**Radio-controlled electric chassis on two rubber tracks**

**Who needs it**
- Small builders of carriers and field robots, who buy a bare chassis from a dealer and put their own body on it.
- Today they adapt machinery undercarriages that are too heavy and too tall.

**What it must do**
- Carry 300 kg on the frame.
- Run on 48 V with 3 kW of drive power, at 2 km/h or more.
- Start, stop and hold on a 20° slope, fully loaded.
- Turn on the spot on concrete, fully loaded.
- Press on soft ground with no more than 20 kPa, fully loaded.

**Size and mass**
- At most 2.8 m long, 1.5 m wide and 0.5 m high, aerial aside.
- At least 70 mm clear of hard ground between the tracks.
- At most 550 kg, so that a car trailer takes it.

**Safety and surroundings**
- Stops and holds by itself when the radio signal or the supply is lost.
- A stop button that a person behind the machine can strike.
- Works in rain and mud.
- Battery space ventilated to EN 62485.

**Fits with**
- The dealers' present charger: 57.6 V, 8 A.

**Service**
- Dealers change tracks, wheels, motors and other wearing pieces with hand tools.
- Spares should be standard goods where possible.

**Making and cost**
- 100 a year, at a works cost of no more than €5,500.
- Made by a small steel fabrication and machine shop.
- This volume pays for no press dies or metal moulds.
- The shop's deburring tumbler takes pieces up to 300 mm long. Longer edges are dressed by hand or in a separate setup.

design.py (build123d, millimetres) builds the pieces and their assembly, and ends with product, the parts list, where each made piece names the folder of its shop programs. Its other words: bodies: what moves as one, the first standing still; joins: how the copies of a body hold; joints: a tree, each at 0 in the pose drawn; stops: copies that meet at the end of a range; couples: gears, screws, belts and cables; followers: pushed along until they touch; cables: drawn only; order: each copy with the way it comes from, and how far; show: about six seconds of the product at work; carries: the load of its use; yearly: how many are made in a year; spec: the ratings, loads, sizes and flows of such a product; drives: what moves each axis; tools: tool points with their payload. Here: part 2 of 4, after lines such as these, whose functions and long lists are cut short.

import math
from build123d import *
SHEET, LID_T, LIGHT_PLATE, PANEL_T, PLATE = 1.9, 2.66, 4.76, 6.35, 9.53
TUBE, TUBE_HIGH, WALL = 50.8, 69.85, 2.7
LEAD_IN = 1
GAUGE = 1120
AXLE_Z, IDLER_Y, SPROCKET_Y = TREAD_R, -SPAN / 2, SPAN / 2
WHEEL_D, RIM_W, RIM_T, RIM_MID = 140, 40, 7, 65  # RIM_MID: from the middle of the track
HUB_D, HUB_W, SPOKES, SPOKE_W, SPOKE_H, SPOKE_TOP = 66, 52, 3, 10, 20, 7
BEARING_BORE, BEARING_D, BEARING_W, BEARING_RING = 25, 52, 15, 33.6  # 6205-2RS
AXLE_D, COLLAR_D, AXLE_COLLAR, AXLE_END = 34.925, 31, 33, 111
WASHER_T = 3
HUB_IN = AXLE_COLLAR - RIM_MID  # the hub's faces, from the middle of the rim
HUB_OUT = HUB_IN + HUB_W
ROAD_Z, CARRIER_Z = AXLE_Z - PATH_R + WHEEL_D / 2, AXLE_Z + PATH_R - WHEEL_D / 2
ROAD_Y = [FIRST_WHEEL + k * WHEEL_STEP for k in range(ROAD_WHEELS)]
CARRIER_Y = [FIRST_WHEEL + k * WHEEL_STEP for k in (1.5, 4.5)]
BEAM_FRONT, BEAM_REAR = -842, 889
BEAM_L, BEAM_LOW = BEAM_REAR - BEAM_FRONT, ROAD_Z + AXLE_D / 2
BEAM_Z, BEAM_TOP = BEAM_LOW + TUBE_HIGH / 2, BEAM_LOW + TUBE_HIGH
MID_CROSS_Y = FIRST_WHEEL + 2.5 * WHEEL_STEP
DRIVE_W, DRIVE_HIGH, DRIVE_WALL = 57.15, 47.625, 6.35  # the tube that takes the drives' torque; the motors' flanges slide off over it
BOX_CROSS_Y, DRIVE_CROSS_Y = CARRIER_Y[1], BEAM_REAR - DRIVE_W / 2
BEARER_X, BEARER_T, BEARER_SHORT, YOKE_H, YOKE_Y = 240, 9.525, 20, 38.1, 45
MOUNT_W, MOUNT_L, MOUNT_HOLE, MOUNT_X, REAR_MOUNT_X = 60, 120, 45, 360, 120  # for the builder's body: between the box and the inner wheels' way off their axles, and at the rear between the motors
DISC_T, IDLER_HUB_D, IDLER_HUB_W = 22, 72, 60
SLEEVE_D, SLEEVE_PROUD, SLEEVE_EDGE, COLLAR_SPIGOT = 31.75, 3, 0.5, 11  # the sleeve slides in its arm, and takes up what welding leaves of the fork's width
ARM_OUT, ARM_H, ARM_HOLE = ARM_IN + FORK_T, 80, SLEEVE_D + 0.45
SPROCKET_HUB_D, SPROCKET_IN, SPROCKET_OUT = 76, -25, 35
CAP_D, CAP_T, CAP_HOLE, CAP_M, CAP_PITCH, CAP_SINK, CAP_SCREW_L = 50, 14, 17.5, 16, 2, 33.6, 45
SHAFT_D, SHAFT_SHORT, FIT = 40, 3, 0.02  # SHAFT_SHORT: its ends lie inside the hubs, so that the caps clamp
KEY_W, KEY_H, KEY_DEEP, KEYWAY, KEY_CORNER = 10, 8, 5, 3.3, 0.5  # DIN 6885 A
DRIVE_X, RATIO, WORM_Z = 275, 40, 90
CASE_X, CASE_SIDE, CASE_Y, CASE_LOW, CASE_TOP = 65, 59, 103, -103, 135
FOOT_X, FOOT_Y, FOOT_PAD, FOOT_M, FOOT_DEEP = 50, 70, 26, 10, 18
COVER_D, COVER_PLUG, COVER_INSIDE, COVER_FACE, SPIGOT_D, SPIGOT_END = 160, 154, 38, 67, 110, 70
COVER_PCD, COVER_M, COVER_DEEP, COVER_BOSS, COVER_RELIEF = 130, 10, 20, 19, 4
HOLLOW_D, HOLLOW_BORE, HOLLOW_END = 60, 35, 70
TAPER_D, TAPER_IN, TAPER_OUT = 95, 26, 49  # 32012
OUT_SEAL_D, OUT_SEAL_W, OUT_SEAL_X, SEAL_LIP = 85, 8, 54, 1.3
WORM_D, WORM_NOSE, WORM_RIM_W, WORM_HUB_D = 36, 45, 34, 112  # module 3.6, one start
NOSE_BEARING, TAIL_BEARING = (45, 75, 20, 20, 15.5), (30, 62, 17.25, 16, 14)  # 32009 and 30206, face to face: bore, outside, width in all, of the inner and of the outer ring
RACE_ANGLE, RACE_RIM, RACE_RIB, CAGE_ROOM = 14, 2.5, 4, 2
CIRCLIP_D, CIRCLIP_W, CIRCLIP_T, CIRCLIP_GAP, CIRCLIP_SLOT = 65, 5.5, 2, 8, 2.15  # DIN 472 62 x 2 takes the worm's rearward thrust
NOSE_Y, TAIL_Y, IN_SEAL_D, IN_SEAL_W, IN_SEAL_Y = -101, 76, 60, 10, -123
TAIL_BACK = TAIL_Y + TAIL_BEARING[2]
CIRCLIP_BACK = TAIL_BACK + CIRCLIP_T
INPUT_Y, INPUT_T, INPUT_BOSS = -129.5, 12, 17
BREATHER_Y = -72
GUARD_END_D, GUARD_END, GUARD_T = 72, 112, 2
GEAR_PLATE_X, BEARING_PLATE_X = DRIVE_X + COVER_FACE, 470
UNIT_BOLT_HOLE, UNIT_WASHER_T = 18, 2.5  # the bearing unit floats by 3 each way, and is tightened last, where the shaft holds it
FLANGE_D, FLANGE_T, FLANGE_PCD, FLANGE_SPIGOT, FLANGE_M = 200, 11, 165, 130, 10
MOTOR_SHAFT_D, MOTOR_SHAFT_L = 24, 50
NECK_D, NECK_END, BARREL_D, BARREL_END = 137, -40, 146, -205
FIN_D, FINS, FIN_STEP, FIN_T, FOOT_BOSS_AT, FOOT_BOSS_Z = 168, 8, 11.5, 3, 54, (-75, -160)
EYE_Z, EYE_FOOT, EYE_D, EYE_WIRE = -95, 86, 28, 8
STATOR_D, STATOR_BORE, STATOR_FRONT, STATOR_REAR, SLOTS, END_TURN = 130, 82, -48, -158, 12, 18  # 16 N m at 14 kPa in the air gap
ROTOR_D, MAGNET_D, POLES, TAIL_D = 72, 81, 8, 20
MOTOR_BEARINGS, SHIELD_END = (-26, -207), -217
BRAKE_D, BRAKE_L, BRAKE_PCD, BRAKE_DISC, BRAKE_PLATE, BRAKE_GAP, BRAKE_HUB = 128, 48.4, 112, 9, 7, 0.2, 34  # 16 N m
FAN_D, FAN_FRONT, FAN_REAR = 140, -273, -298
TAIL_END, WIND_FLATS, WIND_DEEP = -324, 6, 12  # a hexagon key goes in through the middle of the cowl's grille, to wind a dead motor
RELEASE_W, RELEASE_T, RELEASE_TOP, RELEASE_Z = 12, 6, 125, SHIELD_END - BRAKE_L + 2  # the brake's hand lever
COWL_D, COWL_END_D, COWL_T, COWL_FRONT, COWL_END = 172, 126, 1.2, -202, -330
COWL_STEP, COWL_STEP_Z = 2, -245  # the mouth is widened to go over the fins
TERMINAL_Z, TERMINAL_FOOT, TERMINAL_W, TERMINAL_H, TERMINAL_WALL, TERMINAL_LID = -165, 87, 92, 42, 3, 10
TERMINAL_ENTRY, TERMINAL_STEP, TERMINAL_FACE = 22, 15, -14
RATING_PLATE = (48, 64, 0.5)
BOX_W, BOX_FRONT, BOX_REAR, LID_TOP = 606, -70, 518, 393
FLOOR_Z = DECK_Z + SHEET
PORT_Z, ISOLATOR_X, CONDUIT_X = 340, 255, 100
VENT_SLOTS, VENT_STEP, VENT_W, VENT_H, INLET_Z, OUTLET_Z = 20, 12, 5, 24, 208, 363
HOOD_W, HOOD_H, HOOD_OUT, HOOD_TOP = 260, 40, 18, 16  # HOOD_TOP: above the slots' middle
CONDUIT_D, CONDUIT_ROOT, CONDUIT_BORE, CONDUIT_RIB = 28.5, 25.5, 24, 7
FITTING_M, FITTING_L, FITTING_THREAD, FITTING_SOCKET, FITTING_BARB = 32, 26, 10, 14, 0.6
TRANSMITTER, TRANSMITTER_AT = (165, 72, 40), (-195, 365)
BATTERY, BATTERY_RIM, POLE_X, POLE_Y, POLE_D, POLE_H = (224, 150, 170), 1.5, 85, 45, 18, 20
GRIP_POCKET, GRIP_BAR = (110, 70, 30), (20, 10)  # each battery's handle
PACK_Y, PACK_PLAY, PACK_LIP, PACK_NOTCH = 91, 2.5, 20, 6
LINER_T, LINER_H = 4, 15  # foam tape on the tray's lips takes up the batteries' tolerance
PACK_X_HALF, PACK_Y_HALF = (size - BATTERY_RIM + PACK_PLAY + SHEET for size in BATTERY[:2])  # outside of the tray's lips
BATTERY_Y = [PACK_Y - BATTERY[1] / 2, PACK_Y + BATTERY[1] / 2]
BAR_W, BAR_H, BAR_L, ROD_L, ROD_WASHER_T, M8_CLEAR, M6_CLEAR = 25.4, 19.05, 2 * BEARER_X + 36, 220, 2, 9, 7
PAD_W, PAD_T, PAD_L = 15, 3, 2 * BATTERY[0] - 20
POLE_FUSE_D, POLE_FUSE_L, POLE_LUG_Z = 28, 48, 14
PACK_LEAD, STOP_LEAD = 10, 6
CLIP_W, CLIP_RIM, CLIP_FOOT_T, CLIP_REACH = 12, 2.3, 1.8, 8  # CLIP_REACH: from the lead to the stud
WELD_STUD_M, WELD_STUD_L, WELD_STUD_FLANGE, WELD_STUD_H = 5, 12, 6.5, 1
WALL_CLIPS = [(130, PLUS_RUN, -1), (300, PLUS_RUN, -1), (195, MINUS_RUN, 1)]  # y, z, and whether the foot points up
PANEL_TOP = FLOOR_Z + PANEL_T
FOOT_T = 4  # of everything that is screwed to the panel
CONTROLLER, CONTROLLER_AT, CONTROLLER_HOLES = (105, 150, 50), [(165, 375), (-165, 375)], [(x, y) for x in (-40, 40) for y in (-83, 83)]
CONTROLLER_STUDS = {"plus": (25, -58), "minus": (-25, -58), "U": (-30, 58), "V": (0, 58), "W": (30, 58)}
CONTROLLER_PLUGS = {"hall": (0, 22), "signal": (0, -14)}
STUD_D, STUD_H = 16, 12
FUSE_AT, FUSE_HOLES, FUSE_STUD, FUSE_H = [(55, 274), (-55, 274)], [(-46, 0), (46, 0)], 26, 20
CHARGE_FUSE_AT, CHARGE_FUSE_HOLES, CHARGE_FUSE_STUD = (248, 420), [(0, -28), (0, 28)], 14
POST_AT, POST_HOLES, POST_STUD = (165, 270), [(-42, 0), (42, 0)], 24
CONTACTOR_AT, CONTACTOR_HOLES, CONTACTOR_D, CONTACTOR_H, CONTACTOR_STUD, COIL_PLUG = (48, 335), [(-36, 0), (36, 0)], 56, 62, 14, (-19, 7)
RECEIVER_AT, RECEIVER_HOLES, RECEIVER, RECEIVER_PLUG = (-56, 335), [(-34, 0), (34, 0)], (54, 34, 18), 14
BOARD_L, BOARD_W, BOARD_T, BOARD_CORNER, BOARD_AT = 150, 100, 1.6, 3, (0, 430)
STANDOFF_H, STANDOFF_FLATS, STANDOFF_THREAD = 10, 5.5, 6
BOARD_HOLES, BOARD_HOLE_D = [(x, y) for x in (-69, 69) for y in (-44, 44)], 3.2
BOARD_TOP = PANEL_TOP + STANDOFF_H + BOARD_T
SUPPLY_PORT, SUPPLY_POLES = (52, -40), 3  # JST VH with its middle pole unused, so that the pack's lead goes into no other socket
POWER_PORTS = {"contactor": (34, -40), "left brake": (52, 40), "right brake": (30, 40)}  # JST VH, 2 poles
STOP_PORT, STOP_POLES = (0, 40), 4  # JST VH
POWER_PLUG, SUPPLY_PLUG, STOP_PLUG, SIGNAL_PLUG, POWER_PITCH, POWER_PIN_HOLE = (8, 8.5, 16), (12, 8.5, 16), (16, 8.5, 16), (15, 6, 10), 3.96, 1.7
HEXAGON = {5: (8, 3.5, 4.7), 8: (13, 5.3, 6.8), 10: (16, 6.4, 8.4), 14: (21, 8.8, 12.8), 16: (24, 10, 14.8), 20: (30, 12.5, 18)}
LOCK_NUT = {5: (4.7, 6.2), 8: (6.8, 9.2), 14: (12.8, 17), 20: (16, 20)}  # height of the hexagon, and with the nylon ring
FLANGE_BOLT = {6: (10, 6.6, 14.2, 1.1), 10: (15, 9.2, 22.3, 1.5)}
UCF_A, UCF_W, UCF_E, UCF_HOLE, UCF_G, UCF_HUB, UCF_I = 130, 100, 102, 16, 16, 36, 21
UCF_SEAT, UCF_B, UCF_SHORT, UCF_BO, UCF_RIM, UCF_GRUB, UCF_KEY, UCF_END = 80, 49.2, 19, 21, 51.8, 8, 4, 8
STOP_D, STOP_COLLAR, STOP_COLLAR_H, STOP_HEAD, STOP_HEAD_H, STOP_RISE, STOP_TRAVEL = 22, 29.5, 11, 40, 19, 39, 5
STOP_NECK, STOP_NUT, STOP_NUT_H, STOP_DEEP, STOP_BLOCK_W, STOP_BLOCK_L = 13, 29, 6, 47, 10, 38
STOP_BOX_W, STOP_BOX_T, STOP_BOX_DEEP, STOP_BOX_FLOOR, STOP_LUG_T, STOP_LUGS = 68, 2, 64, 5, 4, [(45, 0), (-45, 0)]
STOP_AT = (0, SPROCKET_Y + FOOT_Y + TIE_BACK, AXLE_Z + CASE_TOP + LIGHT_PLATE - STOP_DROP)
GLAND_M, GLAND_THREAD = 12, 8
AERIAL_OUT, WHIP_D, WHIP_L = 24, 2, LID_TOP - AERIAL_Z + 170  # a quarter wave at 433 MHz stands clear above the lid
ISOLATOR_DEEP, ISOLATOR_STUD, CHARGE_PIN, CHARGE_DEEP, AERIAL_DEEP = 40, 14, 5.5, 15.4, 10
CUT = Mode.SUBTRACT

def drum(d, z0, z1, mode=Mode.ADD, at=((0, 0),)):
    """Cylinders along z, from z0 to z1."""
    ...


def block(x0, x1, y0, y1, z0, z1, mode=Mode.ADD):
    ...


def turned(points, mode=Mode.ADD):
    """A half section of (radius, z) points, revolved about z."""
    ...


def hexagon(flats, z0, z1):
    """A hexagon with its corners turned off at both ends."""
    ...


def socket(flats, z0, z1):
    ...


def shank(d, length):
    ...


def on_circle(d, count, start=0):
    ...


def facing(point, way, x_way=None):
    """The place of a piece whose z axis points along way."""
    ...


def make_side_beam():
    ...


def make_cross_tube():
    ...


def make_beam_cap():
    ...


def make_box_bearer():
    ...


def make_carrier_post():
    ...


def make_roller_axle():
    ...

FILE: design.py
def make_control_board():
    with BuildPart() as part:
        with BuildSketch():
            RectangleRounded(BOARD_L, BOARD_W, BOARD_CORNER)
        extrude(amount=BOARD_T)
        drum(BOARD_HOLE_D, 0, BOARD_T, CUT, BOARD_HOLES)
        drum(POWER_PIN_HOLE, 0, BOARD_T, CUT, [(x + s * POWER_PITCH / 2, y) for x, y in POWER_PORTS.values() for s in (1, -1)])
        for at, poles in ((SUPPLY_PORT, SUPPLY_POLES), (STOP_PORT, STOP_POLES)):
            with Locations(at), GridLocations(POWER_PITCH, 0, poles, 1):
                drum(POWER_PIN_HOLE, 0, BOARD_T, CUT)
    return part.part


# Bought: bearings


def inner_ring(bore, outside, wide, ring=None):
    with BuildPart() as part:
        drum(ring or bore + 0.32 * (outside - bore), 0, wide)
        drum(bore, 0, wide, CUT)
    return part.part


def outer_ring(bore, outside, wide, ring=None):
    """With the balls and both seals, which lie a little deep."""
    r, seal, out = (ring or bore + 0.32 * (outside - bore)) / 2 + 0.05, (outside - 0.26 * (outside - bore)) / 2, outside / 2
    with BuildPart() as part:
        turned([(r, 0.3), (seal, 0.3), (seal, 0), (out, 0), (out, wide), (seal, wide), (seal, wide - 0.3), (r, wide - 0.3)])
    return part.part


def race(outside, cup, z, play=0):
    """A point of the cone on which the rollers of a worm bearing run, as (radius, z); the outer ring's back lies on z = 0."""
    return outside / 2 - RACE_RIM - (cup - z) * math.tan(math.radians(RACE_ANGLE)) + play, z


def tapered_inner_ring(bore, outside, wide, cone, cup):
    """With its rollers and their cage."""
    r, front = bore / 2, wide - cone
    with BuildPart() as part:
        turned([(r, front), (r + RACE_RIB, front), (r + RACE_RIB, CAGE_ROOM), race(outside, cup, CAGE_ROOM), race(outside, cup, cup), (r + 2 * RACE_RIB, cup), (r + 2 * RACE_RIB, wide), (r, wide)])
    return part.part


def tapered_outer_ring(bore, outside, wide, cone, cup):
    with BuildPart() as part:
        turned([race(outside, cup, 0, 0.02), (outside / 2, 0), (outside / 2, cup), race(outside, cup, cup, 0.02)])
    return part.part


def make_bearing_inner_ring():
    return inner_ring(BEARING_BORE, BEARING_D, BEARING_W, BEARING_RING)


def make_bearing_outer_ring():
    return outer_ring(BEARING_BORE, BEARING_D, BEARING_W, BEARING_RING)


def make_unit_housing():
    with BuildPart() as part:
        with BuildSketch():
            RectangleRounded(UCF_A, UCF_A, (UCF_A - UCF_E) / 2)
        extrude(amount=UCF_G)
        fillet(part.edges().group_by(Axis.Z)[-1], 1.5)
        turned([(0, UCF_G), (UCF_W / 2 - 0.5, UCF_G), (0.46 * UCF_W, UCF_HUB), (0, UCF_HUB)])
        with Locations(facing((0, 0, (UCF_G + UCF_HUB) / 2 + 1), (-1, 0, 0))):  # grease nipple
            drum(7, 0, UCF_W / 2 + 4)
            drum(4.4, 0, UCF_W / 2 + 8)
        with Locations((0, 0, UCF_I)):
            Sphere(UCF_SEAT / 2 + 0.05, mode=CUT)  # the insert swivels in this seat
        block(-UCF_SEAT / 2 - 0.05, UCF_SEAT / 2 + 0.05, -UCF_BO / 2 - 0.3, UCF_BO / 2 + 0.3, 0, UCF_I, CUT)  # the insert goes in here, turned on edge
        Cylinder(0.42 * UCF_A, 0.7 * UCF_G, mode=CUT)
        drum(UCF_HOLE, 0, UCF_G, CUT, on_circle(UCF_E * math.sqrt(2), 4, 45))
    return part.part


def make_unit_outer_ring():
    with BuildPart() as part:
        Sphere(UCF_SEAT / 2)
        Cylinder(UCF_SEAT, UCF_BO, mode=Mode.INTERSECT)
        Cylinder(UCF_RIM / 2 + 0.05, UCF_BO, mode=CUT)
        with Locations((0, 0, -UCF_BO / 2), (0, 0, UCF_BO / 2)):
            Cylinder(0.2 * UCF_RIM + 0.3 * UCF_SEAT, 2.4, mode=CUT)  # the seals lie a little deep
    return Pos(0, 0, UCF_I) * part.part


def make_unit_inner_ring():
    low = UCF_I - UCF_SHORT
    with BuildPart() as part:
        drum(UCF_RIM, low, low + UCF_B)
        chamfer(part.edges().filter_by(GeomType.CIRCLE), 0.6)
        drum(SHAFT_D, low, low + UCF_B, CUT)
        with Locations(*[Pos(0, 0, low + UCF_B - UCF_END) * Rot(0, 0, turn) * Rot(0, 90, 0) for turn in (30, 150)]):
            drum(UCF_GRUB, UCF_RIM / 2 - 0.8, UCF_RIM, CUT)  # grub screws, just under the surface
            drum(UCF_KEY, UCF_RIM / 2 - 3, UCF_RIM, CUT)
    return part.part


# Bought: the worm gearbox. Its housing has the output axis along x and the worm along y.

ALONG_WORM = facing((0, 0, WORM_Z), (0, 1, 0))
FEET = [(x, y) for x in (FOOT_X, -FOOT_X) for y in (FOOT_Y, -FOOT_Y)]
FLANGE_HOLES = on_circle(FLANGE_PCD, 4, 45)


def make_gearbox_housing():
    high = CASE_TOP - CASE_LOW
    with BuildPart() as part:
        block(-CASE_X, CASE_X, -CASE_Y, CASE_Y, CASE_LOW, CASE_TOP)
        fillet(part.edges().filter_by(Axis.X), 5)
        for side in (1, -1):  # sunk side panels between the corner feet
            with BuildSketch(Plane.YZ.offset(side * CASE_X)):
                with Locations((0, (CASE_TOP + CASE_LOW) / 2)):
                    Rectangle(2 * CASE_Y - 14, high - 14)
                    with GridLocations(2 * CASE_Y, high, 2, 2):
                        RectangleRounded(90, 52, 8, mode=CUT)
            extrude(amount=side * (CASE_SIDE - CASE_X), mode=CUT)
        for z, way in ((CASE_TOP, -1), (CASE_LOW, 1)):  # ribs, foot holes and their core pockets
            with BuildSketch(Plane.XY.offset(z)):
                Rectangle(2 * FOOT_X - FOOT_PAD, 2 * CASE_Y - 16)
                with GridLocations(2 * FOOT_X, 0, 2, 1):
                    Rectangle(14, 2 * FOOT_Y - FOOT_PAD)
                with GridLocations(2 * FOOT_X, 2 * FOOT_Y + 40, 2, 2):
                    Rectangle(14, 12)
                with Locations((0, BREATHER_Y)):
                    Circle(13, mode=CUT)
            extrude(amount=3 * way, mode=CUT)
            drum(FOOT_M, z, z + way * FOOT_DEEP, CUT, FEET)
        with BuildSketch(Plane.XZ.offset(-CASE_Y)):  # cooling ribs on the back
            with Locations((0, -25)), GridLocations(14, 0, 5, 1):
                Rectangle(10, 134)
            with Locations((0, 16)), GridLocations(2 * FOOT_X, 0, 2, 1):
                Rectangle(14, 150)
        extrude(amount=4, mode=CUT)
        with Locations(ALONG_WORM):
            drum(FOOT_M, CASE_Y - FOOT_DEEP, CASE_Y, CUT, [(x, WORM_Z - z) for x in (FOOT_X, -FOOT_X) for z in (CASE_TOP - 26, CASE_LOW + 26)])
            drum(FLANGE_D, INPUT_Y, INPUT_Y + INPUT_T)
            drum(24, INPUT_Y, INPUT_Y + INPUT_BOSS, at=FLANGE_HOLES)
            with Locations((0, 0, (INPUT_Y + INPUT_T - CASE_Y) / 2)):
                Cone(60, 42, -CASE_Y - INPUT_Y - INPUT_T)
            drum(FLANGE_M, INPUT_Y, INPUT_Y + INPUT_BOSS, CUT, FLANGE_HOLES)
            drum(FLANGE_SPIGOT + 0.04, INPUT_Y, INPUT_Y + 4, CUT)  # IEC 90 B5
            drum(IN_SEAL_D, INPUT_Y, TAIL_Y, CUT)
            drum(NOSE_BEARING[1], NOSE_Y, NOSE_Y + NOSE_BEARING[2] + CAGE_ROOM, CUT)
            drum(TAIL_BEARING[1], TAIL_Y, CASE_Y, CUT)
            drum(CIRCLIP_D, CIRCLIP_BACK - CIRCLIP_SLOT, CIRCLIP_BACK, CUT)
        with Locations(facing((0, 0, 0), (1, 0, 0))):
            drum(COVER_PLUG, -CASE_X, CASE_X, CUT)
            drum(COVER_D + 1, CASE_SIDE, CASE_X, CUT)
            drum(COVER_D + 1, -CASE_X, -CASE_SIDE, CUT)
        drum(10, WORM_Z, CASE_TOP, CUT, [(0, BREATHER_Y)])
    return part.part


def make_gearbox_cover():
    seat, seal, sunk = TAPER_D / 2, OUT_SEAL_D / 2, COVER_FACE - COVER_RELIEF
    with BuildPart() as part:
        turned([(seat, TAPER_IN), (seat + 6, TAPER_IN), (seat + 8, COVER_INSIDE), (COVER_PLUG / 2, COVER_INSIDE), (COVER_PLUG / 2, CASE_SIDE), (COVER_D / 2, CASE_SIDE), (COVER_D / 2, sunk),
                (COVER_PCD / 2 - 2, sunk), (COVER_PCD / 2 - 2, COVER_FACE), (SPIGOT_D / 2, COVER_FACE), (SPIGOT_D / 2, SPIGOT_END - 0.8), (SPIGOT_D / 2 - 0.8, SPIGOT_END),
                (seal, SPIGOT_END), (seal, OUT_SEAL_X), (seal - 3, OUT_SEAL_X), (seal - 3, TAPER_OUT), (seat, TAPER_OUT)])
        drum(COVER_BOSS, sunk, COVER_FACE, at=on_circle(COVER_PCD, 8))
        drum(COVER_M, COVER_FACE - COVER_DEEP, COVER_FACE, CUT, on_circle(COVER_PCD, 8))
    return part.part


def make_shaft_guard():
    r, end, t = OUT_SEAL_D / 2, GUARD_END_D / 2, GUARD_T
    with BuildPart() as part:
        turned([(0, GUARD_END), (end, GUARD_END), (r, SPIGOT_END + 2), (r, SPIGOT_END - 6), (r - t, SPIGOT_END - 6), (r - t, SPIGOT_END + 2), (end - t, GUARD_END - t), (0, GUARD_END - t)])
        fillet(part.edges().group_by(Axis.Z)[-1], 3)
    return part.part


def lip_seal(shaft, outside, wide):
    """Drawn as sold: the lip is tight on its shaft."""
    r, out = shaft / 2, outside / 2
    with BuildPart() as part:
        turned([(out, 0), (out, wide), (r + 0.5, wide), (r - SEAL_LIP, 2), (r + 2, 1), (r + 3, wide - 3), (out - 3, wide - 3), (out - 3, 0)])
    return part.part


def make_output_seal():
    return lip_seal(HOLLOW_D, OUT_SEAL_D, OUT_SEAL_W)


def make_input_seal():
    return lip_seal(WORM_NOSE, IN_SEAL_D, IN_SEAL_W)


def raceway(z, play=0):
    """A point of the cone on which the tapered rollers run, as (radius, z)."""
    return TAPER_D / 2 - 4 - (z - TAPER_IN) * math.tan(math.radians(13)) + play, z


def make_taper_cone():
    with BuildPart() as part:
        turned([(HOLLOW_D / 2, TAPER_IN), raceway(TAPER_IN), raceway(TAPER_OUT - 1), (HOLLOW_D / 2, TAPER_OUT - 1)])
    return part.part


def make_taper_cup():
    with BuildPart() as part:
        turned([raceway(TAPER_IN + 5, 0.08), (TAPER_D / 2, TAPER_IN + 5), (TAPER_D / 2, TAPER_OUT), raceway(TAPER_OUT, 0.08)])
    return part.part


def make_hollow_shaft():
    r, bore = HOLLOW_D / 2, HOLLOW_BORE / 2
    with BuildPart() as part:
        turned([(bore, 0), (WORM_HUB_D / 2, 0), (WORM_HUB_D / 2, WORM_RIM_W / 2 - 2), (r + 4, WORM_RIM_W / 2 - 2), (r + 4, TAPER_IN), (r, TAPER_IN), (r, HOLLOW_END), (bore + LEAD_IN, HOLLOW_END), (bore, HOLLOW_END - LEAD_IN)])
        mirror(about=Plane.XY)
        block(0, bore + KEYWAY, -KEY_W / 2, KEY_W / 2, -HOLLOW_END, HOLLOW_END, CUT)
    return part.part


def make_worm_wheel():
    """The bronze rim at its pitch line; its 40 teeth aren't drawn."""
    with BuildPart() as part:
        drum(2 * WORM_Z - WORM_D + 8, -WORM_RIM_W / 2, WORM_RIM_W / 2)
        Torus(WORM_Z, WORM_D / 2 + 0.2, mode=CUT)
        drum(WORM_HUB_D, -WORM_RIM_W / 2, WORM_RIM_W / 2, CUT)
    return part.part


def make_worm():
    """With the hollow end that takes the motor's shaft; its thread is drawn at the pitch line."""
    nose, shoulder, tail = WORM_NOSE / 2, NOSE_Y + NOSE_BEARING[2], TAIL_Y + TAIL_BEARING[3]
    with BuildPart() as part:
        turned([(0, IN_SEAL_Y - 2), (nose, IN_SEAL_Y - 2), (nose, shoulder), (nose + 3, shoulder), (nose + 3, shoulder + 10), (WORM_D / 2, shoulder + 20), (WORM_D / 2, TAIL_Y - 12),
                (WORM_D / 2 + 1.5, TAIL_Y - 6), (WORM_D / 2 + 1.5, TAIL_Y), (TAIL_BEARING[0] / 2, TAIL_Y), (TAIL_BEARING[0] / 2, tail), (0, tail)])
        drum(MOTOR_SHAFT_D + FIT, INPUT_Y, INPUT_Y + MOTOR_SHAFT_L + 2, CUT)
        block(0, MOTOR_SHAFT_D / 2 + KEYWAY, -4, 4, INPUT_Y, INPUT_Y + MOTOR_SHAFT_L, CUT)
    return part.part


def make_worm_circlip():
    with BuildPart() as part:
        drum(CIRCLIP_D, TAIL_BACK, CIRCLIP_BACK)
        drum(CIRCLIP_D - 2 * CIRCLIP_W, TAIL_BACK, CIRCLIP_BACK, CUT)
        block(-CIRCLIP_GAP / 2, CIRCLIP_GAP / 2, -CIRCLIP_D, 0, TAIL_BACK, CIRCLIP_BACK, CUT)
    return part.part


def make_worm_cap():
    with BuildPart() as part:
        drum(TAIL_BEARING[1], CIRCLIP_BACK, CASE_Y - 0.5)
        drum(TAIL_BEARING[1] - 6, CIRCLIP_BACK, CASE_Y - 3, CUT)
    return part.part


def make_breather():
    with BuildPart() as part:
        drum(10, -8, 0)
        hexagon(16, 0, 4)
        drum(18, 4, 10)
        fillet(part.edges().group_by(Axis.Z)[-1], 2.5)
    return part.part


# Bought: the brake motor. Its flange lies on z = 0, the shaft points to +z, the terminal box to +y.


def make_motor_frame():
    front = MOTOR_BEARINGS[0]
    with BuildPart() as part:
        with BuildSketch(Plane.XY.offset(BARREL_END + 5)):
            with GridLocations(FIN_STEP, 0, FINS, 1):
                Rectangle(FIN_T, FIN_D)
            with GridLocations(0, FIN_STEP, 1, FINS):
                Rectangle(FIN_D, FIN_T)
            Circle(BARREL_D / 2 - 1)
            Circle(FIN_D / 2 - 0.01, mode=Mode.INTERSECT)
        extrude(amount=NECK_END - BARREL_END - 10)
        turned([(0, 3.5), (FLANGE_SPIGOT / 2 - 0.8, 3.5), (FLANGE_SPIGOT / 2, 2.7), (FLANGE_SPIGOT / 2, 0), (FLANGE_D / 2, 0), (FLANGE_D / 2, 2 - FLANGE_T), (FLANGE_D / 2 - 2, -FLANGE_T), (NECK_D / 2, -FLANGE_T),
                (NECK_D / 2, NECK_END + 5), (BARREL_D / 2, NECK_END), (BARREL_D / 2, BARREL_END), (0, BARREL_END)])
        block(-35, 35, 60, TERMINAL_FOOT, TERMINAL_Z - 35, TERMINAL_Z + 35)
        with Locations(facing((0, 0, EYE_Z), (0, 1, 0))):  # boss of the lifting eye
            drum(EYE_D - EYE_WIRE + 4, STATOR_D / 2, EYE_FOOT)
        with Locations(*[(s * FOOT_BOSS_AT, FOOT_BOSS_AT, z) for s in (1, -1) for z in FOOT_BOSS_Z]):  # bosses for feet
            Box(16, 16, 14)
        drum(STATOR_D, BARREL_END, front, CUT)
        drum(BEARING_D, front, front + BEARING_W, CUT)
        drum(BEARING_RING + 2, front, front + BEARING_W + 2, CUT)
        drum(BEARING_BORE + 1, front, 4, CUT)
        drum(FLANGE_M + 2, -FLANGE_T, 0, CUT, FLANGE_HOLES)
        block(-20, 20, 50, TERMINAL_FOOT, TERMINAL_Z - 33, TERMINAL_Z + 5, CUT)  # the leads come up here
        block(-20, 20, 50, BARREL_D / 2 + 5, BARREL_END, TERMINAL_Z, CUT)
    return part.part


def make_motor_eye():
    """Its M8 shank is left out."""
    with BuildPart() as part:
        turned([(0, 0), ((EYE_D - EYE_WIRE) / 2, 0), ((EYE_D - EYE_WIRE) / 2, 2), (EYE_WIRE / 2 + 1, EYE_WIRE - 2), (0, EYE_WIRE - 2)])
        with Locations(facing((0, 0, (EYE_D + EYE_WIRE) / 2 + 1), (1, 0, 0))):
            Torus(EYE_D / 2, EYE_WIRE / 2)
    return part.part


def make_motor_shield():
    seat = MOTOR_BEARINGS[1]
    with BuildPart() as part:
        drum(BARREL_D, SHIELD_END, BARREL_END)
        drum(STATOR_D, BARREL_END, BARREL_END + 5)
        drum(BEARING_D + 12, BARREL_END, seat + BEARING_W)
        with Locations((0, 0, (SHIELD_END + BARREL_END) / 2)), PolarLocations(BARREL_D / 2, 4, 45):  # lugs for the cowl
            Box(COWL_D - 2 * COWL_T - BARREL_D - 0.4, 10, BARREL_END - SHIELD_END)
        drum(BEARING_D, seat, seat + BEARING_W, CUT)
        drum(BEARING_RING + 2, seat - 2, seat, CUT)
        drum(BEARING_BORE + 1, SHIELD_END, seat, CUT)
        block(-14, 14, BRAKE_D / 2 + 1.5, BARREL_D, SHIELD_END, BARREL_END, CUT)  # for the brake's lead
    return part.part


def coil_sides():
    with BuildSketch(Plane.XY.offset(STATOR_REAR), mode=Mode.PRIVATE) as slots:
        with PolarLocations((STATOR_D + STATOR_BORE) / 4 - 2, SLOTS):
            RectangleRounded(14, 14, 3)
    return slots.sketch


def make_motor_stator():
    with BuildPart() as part:
        drum(STATOR_D, STATOR_REAR, STATOR_FRONT)
        drum(STATOR_BORE, STATOR_REAR, STATOR_FRONT, CUT)
        extrude(coil_sides(), STATOR_FRONT - STATOR_REAR, mode=CUT)
    return part.part


def make_motor_winding():
    with BuildPart() as part:
        for z in (STATOR_FRONT, STATOR_REAR - END_TURN):
            drum(STATOR_D - 10, z, z + END_TURN)
            drum(STATOR_BORE + 6, z, z + END_TURN, CUT)
        fillet(part.edges().group_by(Axis.Z)[0] + part.edges().group_by(Axis.Z)[-1], 7)
        extrude(coil_sides(), STATOR_FRONT - STATOR_REAR)
    return part.part


def make_motor_rotor():
    front, rear = MOTOR_BEARINGS
    with BuildPart() as part:
        drum(MOTOR_SHAFT_D, 0, MOTOR_SHAFT_L)
        chamfer(part.edges().group_by(Axis.Z)[-1], LEAD_IN)
        drum(BEARING_BORE, SHIELD_END, 0)
        drum(BEARING_RING - 2, rear + BEARING_W, front)
        drum(ROTOR_D, STATOR_REAR, STATOR_FRONT)
        drum(TAIL_D, TAIL_END, SHIELD_END)
        socket(WIND_FLATS, TAIL_END, TAIL_END + WIND_DEEP)
        with BuildSketch(Plane((0, 0, MOTOR_SHAFT_L / 2), x_dir=(0, 0, 1), z_dir=(1, 0, 0))):  # its key, 8 x 7 x 40
            SlotOverall(40, 8)
        extrude(amount=MOTOR_SHAFT_D / 2 + 3)
    return part.part


def make_motor_magnets():
    with BuildPart() as part:
        with BuildSketch(Plane.XY.offset(STATOR_REAR)):
            Circle(MAGNET_D / 2)
            Circle(ROTOR_D / 2, mode=CUT)
            with PolarLocations(MAGNET_D / 2, POLES):
                Rectangle(7, 3, mode=CUT)
        extrude(amount=STATOR_FRONT - STATOR_REAR)
    return part.part


HALL_Z = MOTOR_BEARINGS[1] + BEARING_W


def make_hall_board():
    with BuildPart() as part:
        drum(STATOR_BORE + 20, HALL_Z, HALL_Z + BOARD_T)
        drum(BEARING_D + 2, HALL_Z, HALL_Z + BOARD_T, CUT)
        with Locations((0, 0, (HALL_Z + STATOR_REAR - 2) / 2)), PolarLocations(MAGNET_D / 2 - 2, 3, 240, 90):  # three sensors, reaching to the magnets
            Box(2, 4, STATOR_REAR - 2 - HALL_Z)
    return part.part


BRAKE_SLEEVES = on_circle(BRAKE_PCD, 3, 30)
ARMATURE_Z = SHIELD_END - BRAKE_DISC - BRAKE_GAP  # drawn released


def make_brake_coil():
    with BuildPart() as part:
        drum(BRAKE_D, SHIELD_END - BRAKE_L, ARMATURE_Z - BRAKE_PLATE)
        chamfer(part.edges().group_by(Axis.Z)[0], 1.3)
        drum(10, ARMATURE_Z - BRAKE_PLATE, SHIELD_END, at=BRAKE_SLEEVES)
        drum(BRAKE_HUB + 1, SHIELD_END - BRAKE_L, SHIELD_END, CUT)
        block(-RELEASE_W / 2, RELEASE_W / 2, BRAKE_D / 2 - 4, RELEASE_TOP, RELEASE_Z, RELEASE_Z + RELEASE_T)  # hand lever, drawn as one with the coil
    return part.part


def make_brake_armature():
    with BuildPart() as part:
        drum(BRAKE_D - 1, ARMATURE_Z - BRAKE_PLATE, ARMATURE_Z)
        drum(BRAKE_HUB + 1, ARMATURE_Z - BRAKE_PLATE, ARMATURE_Z, CUT)
        drum(10.4, ARMATURE_Z - BRAKE_PLATE, ARMATURE_Z, CUT, BRAKE_SLEEVES)
    return part.part


def make_brake_disc():
    top = SHIELD_END - BRAKE_GAP / 2
    with BuildPart() as part:
        drum(BRAKE_PCD - 12, top - BRAKE_DISC, top)
        drum(BRAKE_HUB, top - 20, top)
        drum(TAIL_D, top - 20, top, CUT)
    return part.part


def make_motor_fan():
    with BuildPart() as part:
        drum(FAN_D, FAN_FRONT - 3, FAN_FRONT)
        drum(BRAKE_HUB, FAN_REAR, FAN_FRONT)
        with Locations((0, 0, (FAN_FRONT + FAN_REAR) / 2)), PolarLocations(FAN_D / 4 + 7, 9):
            Box(FAN_D / 2 - 16, 2, FAN_FRONT - FAN_REAR)
        drum(TAIL_D, FAN_REAR, FAN_FRONT, CUT)
    return part.part


def make_motor_cowl():
    r, waist, end, t = COWL_D / 2, COWL_D / 2 - COWL_STEP, COWL_END_D / 2, COWL_T
    with BuildPart() as part:
        with BuildSketch(Plane.XZ) as section:
            Polygon((0, COWL_END), (end, COWL_END), (waist, FAN_REAR), (waist, COWL_STEP_Z - COWL_STEP), (r, COWL_STEP_Z), (r, COWL_FRONT), (r - t, COWL_FRONT), (r - t, COWL_STEP_Z + t / 2),
                    (waist - t, COWL_STEP_Z - COWL_STEP + t / 2), (waist - t, FAN_REAR + t / 3), (end - t / 2, COWL_END + t), (0, COWL_END + t), align=None)
            fillet(section.vertices().filter_by(lambda v: abs(v.Y - FAN_REAR) < t), 40)
        revolve(axis=Axis.Z)
        with BuildSketch(Plane.XY.offset(COWL_END)):  # grille
            with Locations(*[(11 * i, 11 * j) for i in range(-5, 6) for j in range(-5, 6) if 11 * math.hypot(i, j) < end - 8]):
                Rectangle(8, 8)
        extrude(amount=t, mode=CUT)
        block(-RELEASE_W / 2 - 1.5, RELEASE_W / 2 + 1.5, r - 10, r, RELEASE_Z - 10, RELEASE_Z + RELEASE_T + 2, CUT)  # the brake's hand lever comes out here
        with Locations(*[Pos(0, 0, (SHIELD_END + BARREL_END) / 2) * Rot(0, 0, 45 + 90 * k) * Rot(0, 90, 0) for k in range(4)]):  # screw heads
            drum(8, r - t / 2, r + 2.5)
    return part.part


def make_terminal_box():
    inside = TERMINAL_W / 2 - TERMINAL_WALL
    with BuildPart() as part:
        with BuildSketch():
            RectangleRounded(TERMINAL_W, TERMINAL_W, 8)
        extrude(amount=TERMINAL_H)
        with BuildSketch(Plane.XY.offset(TERMINAL_WALL)):
            RectangleRounded(2 * inside, 2 * inside, 5)
        extrude(amount=TERMINAL_H, mode=CUT)
        block(TERMINAL_FACE + 2, 20, -31, 31, 0, TERMINAL_WALL, CUT)
        with Locations(facing((0, 0, TERMINAL_ENTRY), (1, 0, 0))):
            drum(FITTING_M + 6, TERMINAL_W / 2 - FITTING_THREAD, TERMINAL_W / 2)
            drum(FITTING_M, TERMINAL_W / 2 - FITTING_THREAD, TERMINAL_W / 2, CUT)  # M32 x 1.5
    return part.part


def make_motor_terminals():
    """Three phase terminals, and keyed sockets for the Hall and brake leads."""
    with BuildPart() as part:
        block(TERMINAL_FACE - 24, TERMINAL_FACE, -2.5 * TERMINAL_STEP, 2.5 * TERMINAL_STEP, TERMINAL_WALL, TERMINAL_ENTRY - 6)
        with Locations((TERMINAL_FACE - 10, 0, TERMINAL_ENTRY + 1)), GridLocations(0, TERMINAL_STEP, 1, 5):
            Box(20, TERMINAL_STEP - 3, 14)
    return part.part


def make_terminal_lid():
    with BuildPart() as part:
        with BuildSketch():
            RectangleRounded(TERMINAL_W + 6, TERMINAL_W + 6, 10)
        extrude(amount=TERMINAL_LID - 2)
        fillet(part.edges().group_by(Axis.Z)[-1], 4)
        block(-26, 26, -34, 34, 0, TERMINAL_LID - 1)  # seat of the rating plate
        drum(8, 0, TERMINAL_LID, at=on_circle(TERMINAL_W + 14, 4, 45))  # screw heads
        block(-32, 32, -32, 32, 0, TERMINAL_LID - 5, CUT)
    return part.part


def make_rating_plate():
    wide, long, thick = RATING_PLATE
    with BuildPart() as part:
        with BuildSketch():
            RectangleRounded(wide, long, 2)
        extrude(amount=thick)
        with GridLocations(wide - 8, long - 8, 2, 2):  # rivets
            drum(4, thick, 2 * thick)
    return part.part

# Bought: electrics


def make_conduit_fitting():
    with BuildPart() as part:
        hexagon(36, 0, 8)
        drum(35, 8, FITTING_L)
        chamfer(part.edges().group_by(Axis.Z)[-1], LEAD_IN)
        drum(FITTING_M, -FITTING_THREAD, 0)
        drum(CONDUIT_BORE + 2, -FITTING_THREAD, FITTING_L, CUT)
        drum(CONDUIT_D, FITTING_L - FITTING_SOCKET, FITTING_L, CUT)
        groove, r = FITTING_L - FITTING_SOCKET + 1.5 * CONDUIT_RIB, CONDUIT_D / 2  # the claw ring drops into the conduit's second groove
        turned([(r, groove - 1.5), (r - FITTING_BARB, groove - 1.5), (r, groove + 1.5)])
    return part.part


def panel_nut(flats, thread, high):
    with BuildPart() as part:
        hexagon(flats, -SHEET - high, -SHEET)
        drum(thread, -SHEET - high, -SHEET, CUT)
    return part.part


def make_cable_gland():
    with BuildPart() as part:
        drum(GLAND_M, -GLAND_THREAD, 5.5)
        hexagon(15, 0, 3.5)
        hexagon(15, 7, 16)
        turned([(0, 5.5), (8.4, 5.5), (8.4, 7), (7.4, 7), (7.4, 16), (8.3, 16), (7.9, 18.5), (6, 22), (0, 22)])
        drum(STOP_LEAD, -GLAND_THREAD, 22, CUT)
    return part.part


def p_clip(d):
    """Its foot lies on z = 0, with the hole at the origin; the lead runs along y, toward -x of it. Band and rubber lining are drawn as one."""
    x = -d / 2 - CLIP_REACH
    with BuildPart() as part:
        with BuildSketch():
            Circle(CLIP_W / 2)
            Rectangle(-x, CLIP_W, align=(Align.MAX, Align.CENTER))
            Circle(WELD_STUD_M / 2 + 0.15, mode=CUT)
        extrude(amount=CLIP_FOOT_T)
        with Locations(facing((x, 0, d / 2 + CLIP_RIM), (0, 1, 0))):
            drum(d + 2 * CLIP_RIM - 0.2, -CLIP_W / 2 - 1, CLIP_W / 2 + 1)
            drum(d, -CLIP_W, CLIP_W, CUT)
    return part.part


def make_weld_stud():
    with BuildPart() as part:
        drum(WELD_STUD_FLANGE, 0, WELD_STUD_H)
        chamfer(part.edges().group_by(Axis.Z)[-1], 0.25)
        drum(WELD_STUD_M - 0.53, 0, 2)  # the thread's run-out
        drum(WELD_STUD_M, 2, WELD_STUD_L)
        chamfer(part.edges().group_by(Axis.Z)[-1], 0.48)
    return part.part


def conduit_line(side):
    """From the fitting in the box's rear wall to that in the terminal box."""
    seat = FITTING_L - FITTING_SOCKET
    start = Vector(side * CONDUIT_X, BOX_REAR + seat, PORT_Z)
    end = Vector(side * (DRIVE_X - TERMINAL_W / 2 - seat), SPROCKET_Y + INPUT_Y + TERMINAL_Z, AXLE_Z + WORM_Z + TERMINAL_FOOT + TERMINAL_ENTRY)
    a, b = start + (0, FITTING_SOCKET + 4, 0), end - (side * (FITTING_SOCKET + 4), 0, 0)
    return Wire([Edge.make_line(start, a), Edge.make_bezier(a, a + (0, 130, 0), b - (side * 95, 0, 0), b), Edge.make_line(b, end)])


def conduit(side):
    line = conduit_line(side)
    steps = 2 * round(line.length / CONDUIT_RIB)
    planes = [Plane(line @ (k / steps), x_dir=(line % (k / steps)).cross(Vector(0, 0, 1)), z_dir=line % (k / steps)) for k in range(steps + 1)]
    with BuildPart() as part:
        add(Solid.make_loft([Wire.make_circle((CONDUIT_ROOT if k % 2 else CONDUIT_D) / 2, plane) for k, plane in enumerate(planes)], ruled=True))
        add(Solid.make_loft([Wire.make_circle(CONDUIT_BORE / 2, plane) for plane in [planes[0].offset(-1), *planes[2:-1:2], planes[-1].offset(1)]], ruled=True), mode=CUT)
    return part.part


def make_left_conduit():
    return conduit(1)


def make_right_conduit():
    return conduit(-1)


def make_battery():
    long, wide, high = BATTERY
    with BuildPart() as part:
        with BuildSketch():
            RectangleRounded(long - 2 * BATTERY_RIM, wide - 2 * BATTERY_RIM, 6)
        extrude(amount=high - 18)
        chamfer(part.edges().group_by(Axis.Z)[0], 2)
        with BuildSketch(Plane.XY.offset(high - 18)):
            RectangleRounded(long, wide, 7)
        extrude(amount=18)
        drum(POLE_D, high, high + POLE_H, at=[(POLE_X, POLE_Y), (-POLE_X, POLE_Y)])  # poles, plus at +x, each drawn as one with its lug and rubber boot
        with BuildSketch(Plane.XY.offset(high)):
            RectangleRounded(*GRIP_POCKET[:2], 8)
        extrude(amount=-GRIP_POCKET[2], mode=CUT)
        block(-GRIP_POCKET[0] / 2, GRIP_POCKET[0] / 2, -GRIP_BAR[0] / 2, GRIP_BAR[0] / 2, high - GRIP_BAR[1], high)
    return part.part


def make_pole_fuse():
    """Clamps on the pack's plus pole, so that no lead is unfused; its insulating case covers pole, link and the lead's lug."""
    with BuildPart() as part:
        drum(POLE_FUSE_D, 0, POLE_H + 4)
        block(0, POLE_FUSE_L, 2 - POLE_FUSE_D / 2, POLE_FUSE_D / 2 - 2, 2, POLE_H + 4)
        chamfer(part.edges().group_by(Axis.Z)[-1], LEAD_IN)
        drum(POLE_D, 0, POLE_H, CUT)
    return part.part


def make_bar_pad():
    with BuildPart() as part:
        block(-PAD_L / 2, PAD_L / 2, -PAD_W / 2, PAD_W / 2, 0, PAD_T)
    return part.part


def make_battery_liner():
    long, wide = 2 * (PACK_X_HALF - SHEET), 2 * (PACK_Y_HALF - SHEET)
    with BuildPart() as part:
        with BuildSketch(Plane.XY.offset(PACK_LIP - LINER_H)):
            RectangleRounded(long, wide, LINER_T + 2)
            RectangleRounded(long - 2 * LINER_T, wide - 2 * LINER_T, 2, mode=CUT)
        extrude(amount=LINER_H)
    return part.part


def foot(long, wide, holes):
    """Of a unit on the panel. The studs of these units are each drawn as one with their lug and rubber boot."""
    with BuildSketch(mode=Mode.PRIVATE) as plate:
        RectangleRounded(long, wide, 4)
        with Locations(*holes):
            Circle(2.25, mode=CUT)
    extrude(plate.sketch, FOOT_T)


def make_motor_controller():
    wide, long, high = CONTROLLER
    with BuildPart() as part:
        foot(wide, long + 30, CONTROLLER_HOLES)
        block(-wide / 2, wide / 2, -long / 2, long / 2, FOOT_T, high)
        with Locations((0, 0, high / 2 + 2)), GridLocations(wide, 0, 2, 1), Locations(*[(0, 0, 8 * k) for k in range(-2, 3)]):  # fins
            Box(16, long, 4.5, mode=CUT)
        drum(14, high, high + STUD_H, at=CONTROLLER_STUDS.values())
        with Locations(*[(x, y, high + STUD_H / 2) for x, y in CONTROLLER_PLUGS.values()]):
            Box(20, 10, STUD_H)
    return part.part


def make_fuse_holder():
    with BuildPart() as part:
        foot(104, 30, FUSE_HOLES)
        block(-38, 38, -14, 14, FOOT_T, FUSE_H)
        block(-14, 14, -9, 9, FUSE_H, FUSE_H + 9)  # the 70 A link
        drum(STUD_D, FUSE_H, FUSE_H + STUD_H, at=[(FUSE_STUD, 0), (-FUSE_STUD, 0)])
    return part.part


def make_charge_fuse():
    with BuildPart() as part:
        foot(20, 66, CHARGE_FUSE_HOLES)
        block(-8, 8, -21, 21, FOOT_T, FUSE_H)
        block(-3, 3, -7, 7, FUSE_H, FUSE_H + 9)  # the 10 A link
        drum(8, FUSE_H, FUSE_H + STUD_H, at=[(0, CHARGE_FUSE_STUD), (0, -CHARGE_FUSE_STUD)])
    return part.part


def make_minus_bar():
    with BuildPart() as part:
        foot(96, 26, POST_HOLES)
        block(-35, 35, -12, 12, FOOT_T, FUSE_H)
        drum(STUD_D, FUSE_H, FUSE_H + STUD_H, at=[(k * POST_STUD, 0) for k in (-1, 0, 1)])
    return part.part


def make_contactor():
    with BuildPart() as part:
        foot(84, 30, CONTACTOR_HOLES)
        drum(CONTACTOR_D, 0, CONTACTOR_H)
        drum(STUD_D, CONTACTOR_H, CONTACTOR_H + STUD_H, at=[(0, CONTACTOR_STUD), (0, -CONTACTOR_STUD)])
        with Locations((*COIL_PLUG, CONTACTOR_H + STUD_H / 2)):
            Box(8, 12, STUD_H)
    return part.part


def make_receiver():
    long, wide, high = RECEIVER
    with BuildPart() as part:
        foot(long + 26, wide, RECEIVER_HOLES)
        block(-long / 2, long / 2, -wide / 2, wide / 2, FOOT_T, high)
        block(RECEIVER_PLUG - 8, RECEIVER_PLUG + 8, -4, 4, high, high + STUD_H)  # channel plug
        drum(7, high, high + STUD_H, at=[(-RECEIVER_PLUG, 0)])  # aerial plug
    return part.part


def header(size):
    long, wide, high = size
    with BuildPart() as part:
        block(-long / 2, long / 2, -wide / 2, wide / 2, 0, 0.65 * high)
        block(0.8 - long / 2, long / 2 - 0.8, 0.8 - wide / 2, wide / 2 - 0.8, 2, high, CUT)
        block(-1, 1, 0, wide, 2, high, CUT)  # key
    return part.part


def plug(size):
    long, wide, high = size
    with BuildPart() as part:
        block(0.85 - long / 2, long / 2 - 0.85, 0.85 - wide / 2, wide / 2 - 0.85, 2, high)
        block(-0.95, 0.95, 0, wide / 2, 2, high)
    return part.part


def make_stop_body():
    with BuildPart() as part:
        drum(STOP_COLLAR, 0, STOP_COLLAR_H)
        fillet(part.edges().group_by(Axis.Z)[-1], 1.2)
        drum(STOP_D, -STOP_NECK, 0)
        drum(0.82 * STOP_D + 0.3, STOP_COLLAR_H - STOP_TRAVEL - 1, STOP_COLLAR_H, CUT)
    return part.part


def make_stop_head():
    with BuildPart() as part:
        drum(STOP_HEAD, STOP_RISE - STOP_HEAD_H, STOP_RISE)
        fillet(part.edges().group_by(Axis.Z)[-1], STOP_HEAD_H / 2)
        fillet(part.edges().group_by(Axis.Z)[0], 1.5)
        drum(0.82 * STOP_D, STOP_COLLAR_H - 0.8, STOP_RISE - 3)
    return part.part


def make_stop_nut():
    with BuildPart() as part:
        drum(STOP_NUT, -SHEET - STOP_NUT_H, -SHEET)
        drum(0.1 * STOP_NUT, -SHEET - STOP_NUT_H, -SHEET, CUT, on_circle(STOP_NUT, 12))
        drum(STOP_D, -SHEET - STOP_NUT_H, -SHEET, CUT)
    return part.part


def make_stop_box():
    """Seals the button's contacts against the flange, on z = 0; its gasket is left out."""
    with BuildPart() as part:
        with BuildSketch():
            RectangleRounded(STOP_BOX_W, STOP_BOX_W, 6)
        extrude(amount=STOP_BOX_DEEP)
        with BuildSketch():
            SlotCenterToCenter(2 * STOP_LUGS[0][0], 16)
        extrude(amount=STOP_LUG_T)
        with BuildSketch():
            RectangleRounded(STOP_BOX_W - 2 * STOP_BOX_T, STOP_BOX_W - 2 * STOP_BOX_T, 6 - STOP_BOX_T)
        extrude(amount=STOP_BOX_DEEP - STOP_BOX_FLOOR, mode=CUT)
        drum(GLAND_M, 0, STOP_BOX_DEEP, CUT)
        drum(WELD_STUD_M + 0.5, 0, STOP_LUG_T, CUT, STOP_LUGS)
        drum(WELD_STUD_FLANGE + 0.5, 0, WELD_STUD_H + 0.5, CUT, STOP_LUGS)
    return part.part


def make_stop_contacts():
    with BuildPart() as part:
        block(-STOP_COLLAR / 2, STOP_COLLAR / 2, -STOP_COLLAR / 2, STOP_COLLAR / 2, -STOP_NECK - 6, -STOP_NECK)
        fillet(part.edges().filter_by(Axis.Z), 2)
        with Locations((0, 0, (-STOP_NECK - 6 - STOP_DEEP) / 2)), GridLocations(STOP_BLOCK_W, 0, 2, 1):
            Box(STOP_BLOCK_W - 0.3, STOP_BLOCK_L, STOP_DEEP - STOP_NECK - 6)
    return part.part


def make_isolator_body():
    with BuildPart() as part:
        drum(54, -ISOLATOR_DEEP, -SHEET)
        drum(STOP_D, -SHEET, 14)
        drum(14, -ISOLATOR_DEEP - STUD_H, -ISOLATOR_DEEP, at=[(ISOLATOR_STUD, 0), (-ISOLATOR_STUD, 0)])
        drum(12.1, 0, 14, CUT)
        drum(17, 1.9, 6.1, CUT)  # bayonet: the key comes out only when it is off
        block(-1.7, 1.7, -8.3, 8.3, 2, 14, CUT)
    return part.part


def make_isolator_key():
    with BuildPart() as part:
        drum(12, 0, 20)
        block(-8, 8, -1.5, 1.5, 2, 6)
        with BuildSketch(Plane.XY.offset(18)):
            SlotOverall(46, 12)
        extrude(amount=16)
        fillet(part.edges().group_by(Axis.Z)[-1], 3)
    return part.part


def front_nut(flats, thread, high):
    with BuildPart() as part:
        hexagon(flats, 0, high)
        drum(thread, 0, high, CUT)
    return part.part


def make_charging_socket():
    """Its contacts, which the batteries keep live, lie deep in the insulator; the charger's plug has the pins."""
    contacts = [(CHARGE_PIN, 0), (-CHARGE_PIN, 0)]
    with BuildPart() as part:
        drum(20, -SHEET - 8.5, 13 - SHEET)
        drum(24, -SHEET - 2.5, -SHEET)
        drum(17, 8, 13, CUT)
        drum(2.5, -CHARGE_DEEP, 0, at=contacts)
        drum(2.6, 0, 8, CUT, contacts)
    return part.part


def make_socket_cap():
    with BuildPart() as part:
        drum(23, 4, 15 - SHEET)
        fillet(part.edges().group_by(Axis.Z)[-1], 1.5)
        drum(20, 4, 13 - SHEET, CUT)
    return part.part


def make_aerial():
    """An elbow on the wall, and the whip along -y."""
    with BuildPart() as part:
        drum(11, 0, AERIAL_OUT + 6)
        fillet(part.edges().group_by(Axis.Z)[-1], 2)
        drum(6.35, -AERIAL_DEEP, 0)
        with Locations(facing((0, 0, AERIAL_OUT), (0, -1, 0))):
            drum(7, 0, 22)
            drum(WHIP_D, 0, WHIP_L)
            drum(2 * WHIP_D, WHIP_L - 5, WHIP_L)
    return part.part


def make_transmitter():
    long, wide, high = TRANSMITTER
    with BuildPart() as part:
        block(-long / 2, long / 2, -wide / 2, wide / 2, 0, high - 4)
        fillet(part.edges(), 7)
        with Locations((0, 0, high / 2 - 1)), GridLocations(long - 26, 0, 2, 1):  # bumpers
            Box(10, wide + 3, high - 2)
        drum(14, high - 4, high, at=[(26 * i, 15 * j) for i in (-1.5, -0.5, 0.5, 1.5) for j in (-1, 1)])
    return part.part


# Bought: fasteners


def hex_bolt(d, length):
    with BuildPart() as part:
        hexagon(HEXAGON[d][0], 0, HEXAGON[d][1])
        shank(d, length)
    return part.part


def hex_nut(d):
    return front_nut(HEXAGON[d][0], d, HEXAGON[d][2])


def lock_nut(d):
    flats, (high, top) = HEXAGON[d][0], LOCK_NUT[d]
    with BuildPart() as part:
        hexagon(flats, 0, high)
        turned([(0, high), (0.47 * flats, high), (0.47 * flats, (high + top) / 2), (0.4 * flats, top), (0, top)])
        drum(d, 0, top, CUT)
    return part.part


def flange_bolt(d, length):
    flats, high, flange, edge = FLANGE_BOLT[d]
    with BuildPart() as part:
        hexagon(flats, edge, high)
        turned([(0, 0), (flange / 2, 0), (flange / 2, edge), (flats / 2 - 1, edge + 0.3 * (flange - flats)), (0, edge + 0.3 * (flange - flats))])
        shank(d, length)
    return part.part


def cap_screw(d, length, head, key):
    with BuildPart() as part:
        drum(head, 0, d)
        chamfer(part.edges().group_by(Axis.Z)[-1], 0.1 * d)
        shank(d, length)
        socket(key, 0.45 * d, d)
    return part.part


def make_cap_screw():
    with BuildPart() as part:
        turned([(0, 0), (CAP_SINK / 2, 0), (CAP_M / 2, (CAP_M - CAP_SINK) / 2), (0, (CAP_M - CAP_SINK) / 2)])
        shank(CAP_M, CAP_SCREW_L)
        socket(10, -5, 0)
    return part.part


def make_lid_screw():
    with BuildPart() as part:
        turned([(0, 0), (5.25, 0), (5.25, 0.5), (4.75, 1.3), (3.7, 2.4), (2.1, 3.3), (0, 3.3)])
        shank(6, 12)
        socket(4, 1, 3.3)
    return part.part


def washer(bore, d, thick):
    with BuildPart() as part:
        drum(d, 0, thick)
        drum(bore, 0, thick, CUT)
    return part.part


def make_axle_washer():
    return washer(21, 37, WASHER_T)


def make_rod_washer():
    return washer(8.4, 24, ROD_WASHER_T)


def make_unit_washer():
    return washer(15, 28, UNIT_WASHER_T)


def make_battery_rod():
    with BuildPart() as part:
        shank(8, ROD_L)
    return part.part


def make_standoff():
    with BuildPart() as part:
        drum(1.18 * STANDOFF_FLATS, 0, STANDOFF_H)
        chamfer(part.edges().filter_by(GeomType.CIRCLE), 0.08 * STANDOFF_FLATS)
        with BuildSketch():
            RegularPolygon(STANDOFF_FLATS / 2, 6, major_radius=False, rotation=30)
        extrude(amount=STANDOFF_H, mode=Mode.INTERSECT)
        drum(3, STANDOFF_H - STANDOFF_THREAD, STANDOFF_H, CUT)
        drum(2.35, -0.75, 0)  # undercut
        drum(3, -STANDOFF_THREAD, -0.75)
        chamfer(part.edges().group_by(Axis.Z)[0], 0.3)
    return part.part


def parallel_key(long):
    with BuildPart() as part:
        with BuildSketch():
            SlotOverall(long, KEY_W)
        extrude(amount=KEY_H)
        chamfer(part.edges().filter_by(Plane.XY), KEY_CORNER)
    return part.part


# Places. Odd copies of what each side has once are the left ones.

SIDES = {"left": 1, "right": -1}
UP, DOWN, REAR, FRONT, LEFT, RIGHT = (0, 0, 1), (0, 0, -1), (0, 1, 0), (0, -1, 0), (1, 0, 0), (-1, 0, 0)
TRACKS = [s * GAUGE / 2 for s in SIDES.values()]
STATIONS = [(y, ROAD_Z) for y in ROAD_Y] + [(y, CARRIER_Z) for y in CARRIER_Y]
AXLES = [(x, y, z) for x in TRACKS for y, z in STATIONS]
WHEELS = [facing(axle, way) * Pos(0, 0, RIM_MID) * Rot(0, 0, 50 * k) for k, axle in enumerate(AXLES) for way in (LEFT, RIGHT)]
WHEEL_ENDS = [facing(axle, way) * Pos(0, 0, AXLE_COLLAR + HUB_W) for axle in AXLES for way in (LEFT, RIGHT)]
IDLERS = [facing((x, IDLER_Y, AXLE_Z), LEFT) for x in TRACKS]
IDLER_HALVES = [facing((x, IDLER_Y, AXLE_Z), way) for x in TRACKS for way in (LEFT, RIGHT)]
IDLER_OUTSIDES, IDLER_INSIDES = IDLER_HALVES[::3], IDLER_HALVES[1:3]
HANGERS = [facing((x + u, y, ROAD_Z), LEFT) for x in TRACKS for u in (TUBE / 2, -TUBE / 2 - LIGHT_PLATE) for y in ROAD_Y]
MOUNTS = [(s * x, y, z) for x, y, z in ((MOUNT_X, BEAM_FRONT + TUBE / 2, BEAM_TOP), (MOUNT_X, MID_CROSS_Y, BEAM_TOP), (REAR_MOUNT_X, DRIVE_CROSS_Y, BEAM_LOW + DRIVE_HIGH)) for s in (1, -1)]
BEARINGS = [w * Pos(0, 0, z) for w in WHEELS for z in (HUB_IN, HUB_OUT - BEARING_W)] + [h * Pos(0, 0, IDLER_HUB_W / 2 - BEARING_W) for h in IDLER_HALVES]
AXLE_ENDS = WHEEL_ENDS + [h * Pos(0, 0, ARM_OUT + SLEEVE_PROUD * inside) for h, inside in zip(IDLER_HALVES, (0, 1, 1, 0))]
OUTWARD = [facing((0, SPROCKET_Y, AXLE_Z), (s, 0, 0)) for s in SIDES.values()]
SPROCKETS = [o * Pos(0, 0, GAUGE / 2) for o in OUTWARD]
SHAFTS = [o * Pos(0, 0, DRIVE_X - HOLLOW_END) for o in OUTWARD]
CAPS = [c for o in OUTWARD for c in (o * Pos(0, 0, GAUGE / 2 + SPROCKET_OUT), o * Pos(0, 0, DRIVE_X - HOLLOW_END) * Rot(180, 0, 0))]
UNITS = [o * Pos(0, 0, BEARING_PLATE_X + PLATE) for o in OUTWARD]
UNIT_BOLTS = [u * Pos(x, y) for u in UNITS for x, y in on_circle(UCF_E * math.sqrt(2), 4, 45)]
GEARBOXES = [Pos(s * DRIVE_X, SPROCKET_Y, AXLE_Z) for s in SIDES.values()]
GEARBOX_SIDES = [g * facing((0, 0, 0), way) for g in GEARBOXES for way in (LEFT, RIGHT)]
WORMS = [g * facing((0, 0, WORM_Z), REAR, RIGHT) for g in GEARBOXES]
MOTORS = [w * Pos(0, 0, INPUT_Y) for w in WORMS]
TERMINALS = [g * Pos(0, INPUT_Y + TERMINAL_Z, WORM_Z + TERMINAL_FOOT) * Rot(0, 0, 90 + 90 * s) for g, s in zip(GEARBOXES, SIDES.values())]
BATTERIES = [Pos(x * BATTERY[0] / 2, y, FLOOR_Z + SHEET) * Rot(0, 0, 180 * row) for row, y in enumerate(BATTERY_Y) for x in (1, -1)]
RODS = [(s * BEARER_X, y) for y in BATTERY_Y for s in (1, -1)]
KEY_SEAT = Plane.YZ.location * Rot(0, 0, 90)
MAIN_FUSE = BATTERIES[0] * Pos(POLE_X, POLE_Y, BATTERY[2])
HOODS = [facing((0, BOX_REAR + HOOD_OUT, INLET_Z + HOOD_TOP), FRONT), facing((-BOX_W / 2 - HOOD_OUT, PACK_Y, OUTLET_Z + HOOD_TOP), LEFT)]
PACK_CLIPS = [facing((BOX_W / 2 - SHEET, y, z + foot * (PACK_LEAD / 2 + CLIP_REACH)), RIGHT, (0, 0, foot)) for y, z, foot in WALL_CLIPS]
STOP_CLIP = Pos(STOP_LEAD / 2 + CLIP_REACH, DRIVE_CROSS_Y, BEAM_LOW + DRIVE_HIGH)
STOP_PLACE = facing(STOP_AT, REAR)
STOP_BACK = STOP_PLACE * Pos(0, 0, -LIGHT_PLATE) * Rot(180, 0, 0)
WELD_STUDS = [(at, WELD_STUD_H + CLIP_FOOT_T) for at in (*PACK_CLIPS, STOP_CLIP)] + [(STOP_BACK * Pos(x, y), STOP_LUG_T) for x, y in STOP_LUGS]  # and the height of the nut


def port(x, z=PORT_Z):
    return facing((x, BOX_REAR, z), REAR)


def on_panel(at):
    return Pos(*at, PANEL_TOP)


def on_board(at):
    return Pos(BOARD_AT[0] + at[0], BOARD_AT[1] + at[1], BOARD_TOP)


def plate_at(x):
    return facing((x, SPROCKET_Y, AXLE_Z), LEFT)


if __name__ == "__main__":
    beam, beam_cap, cross_tube, bearer, post, axle = make_side_beam(), make_beam_cap(), make_cross_tube(), make_box_bearer(), make_carrier_post(), make_roller_axle()
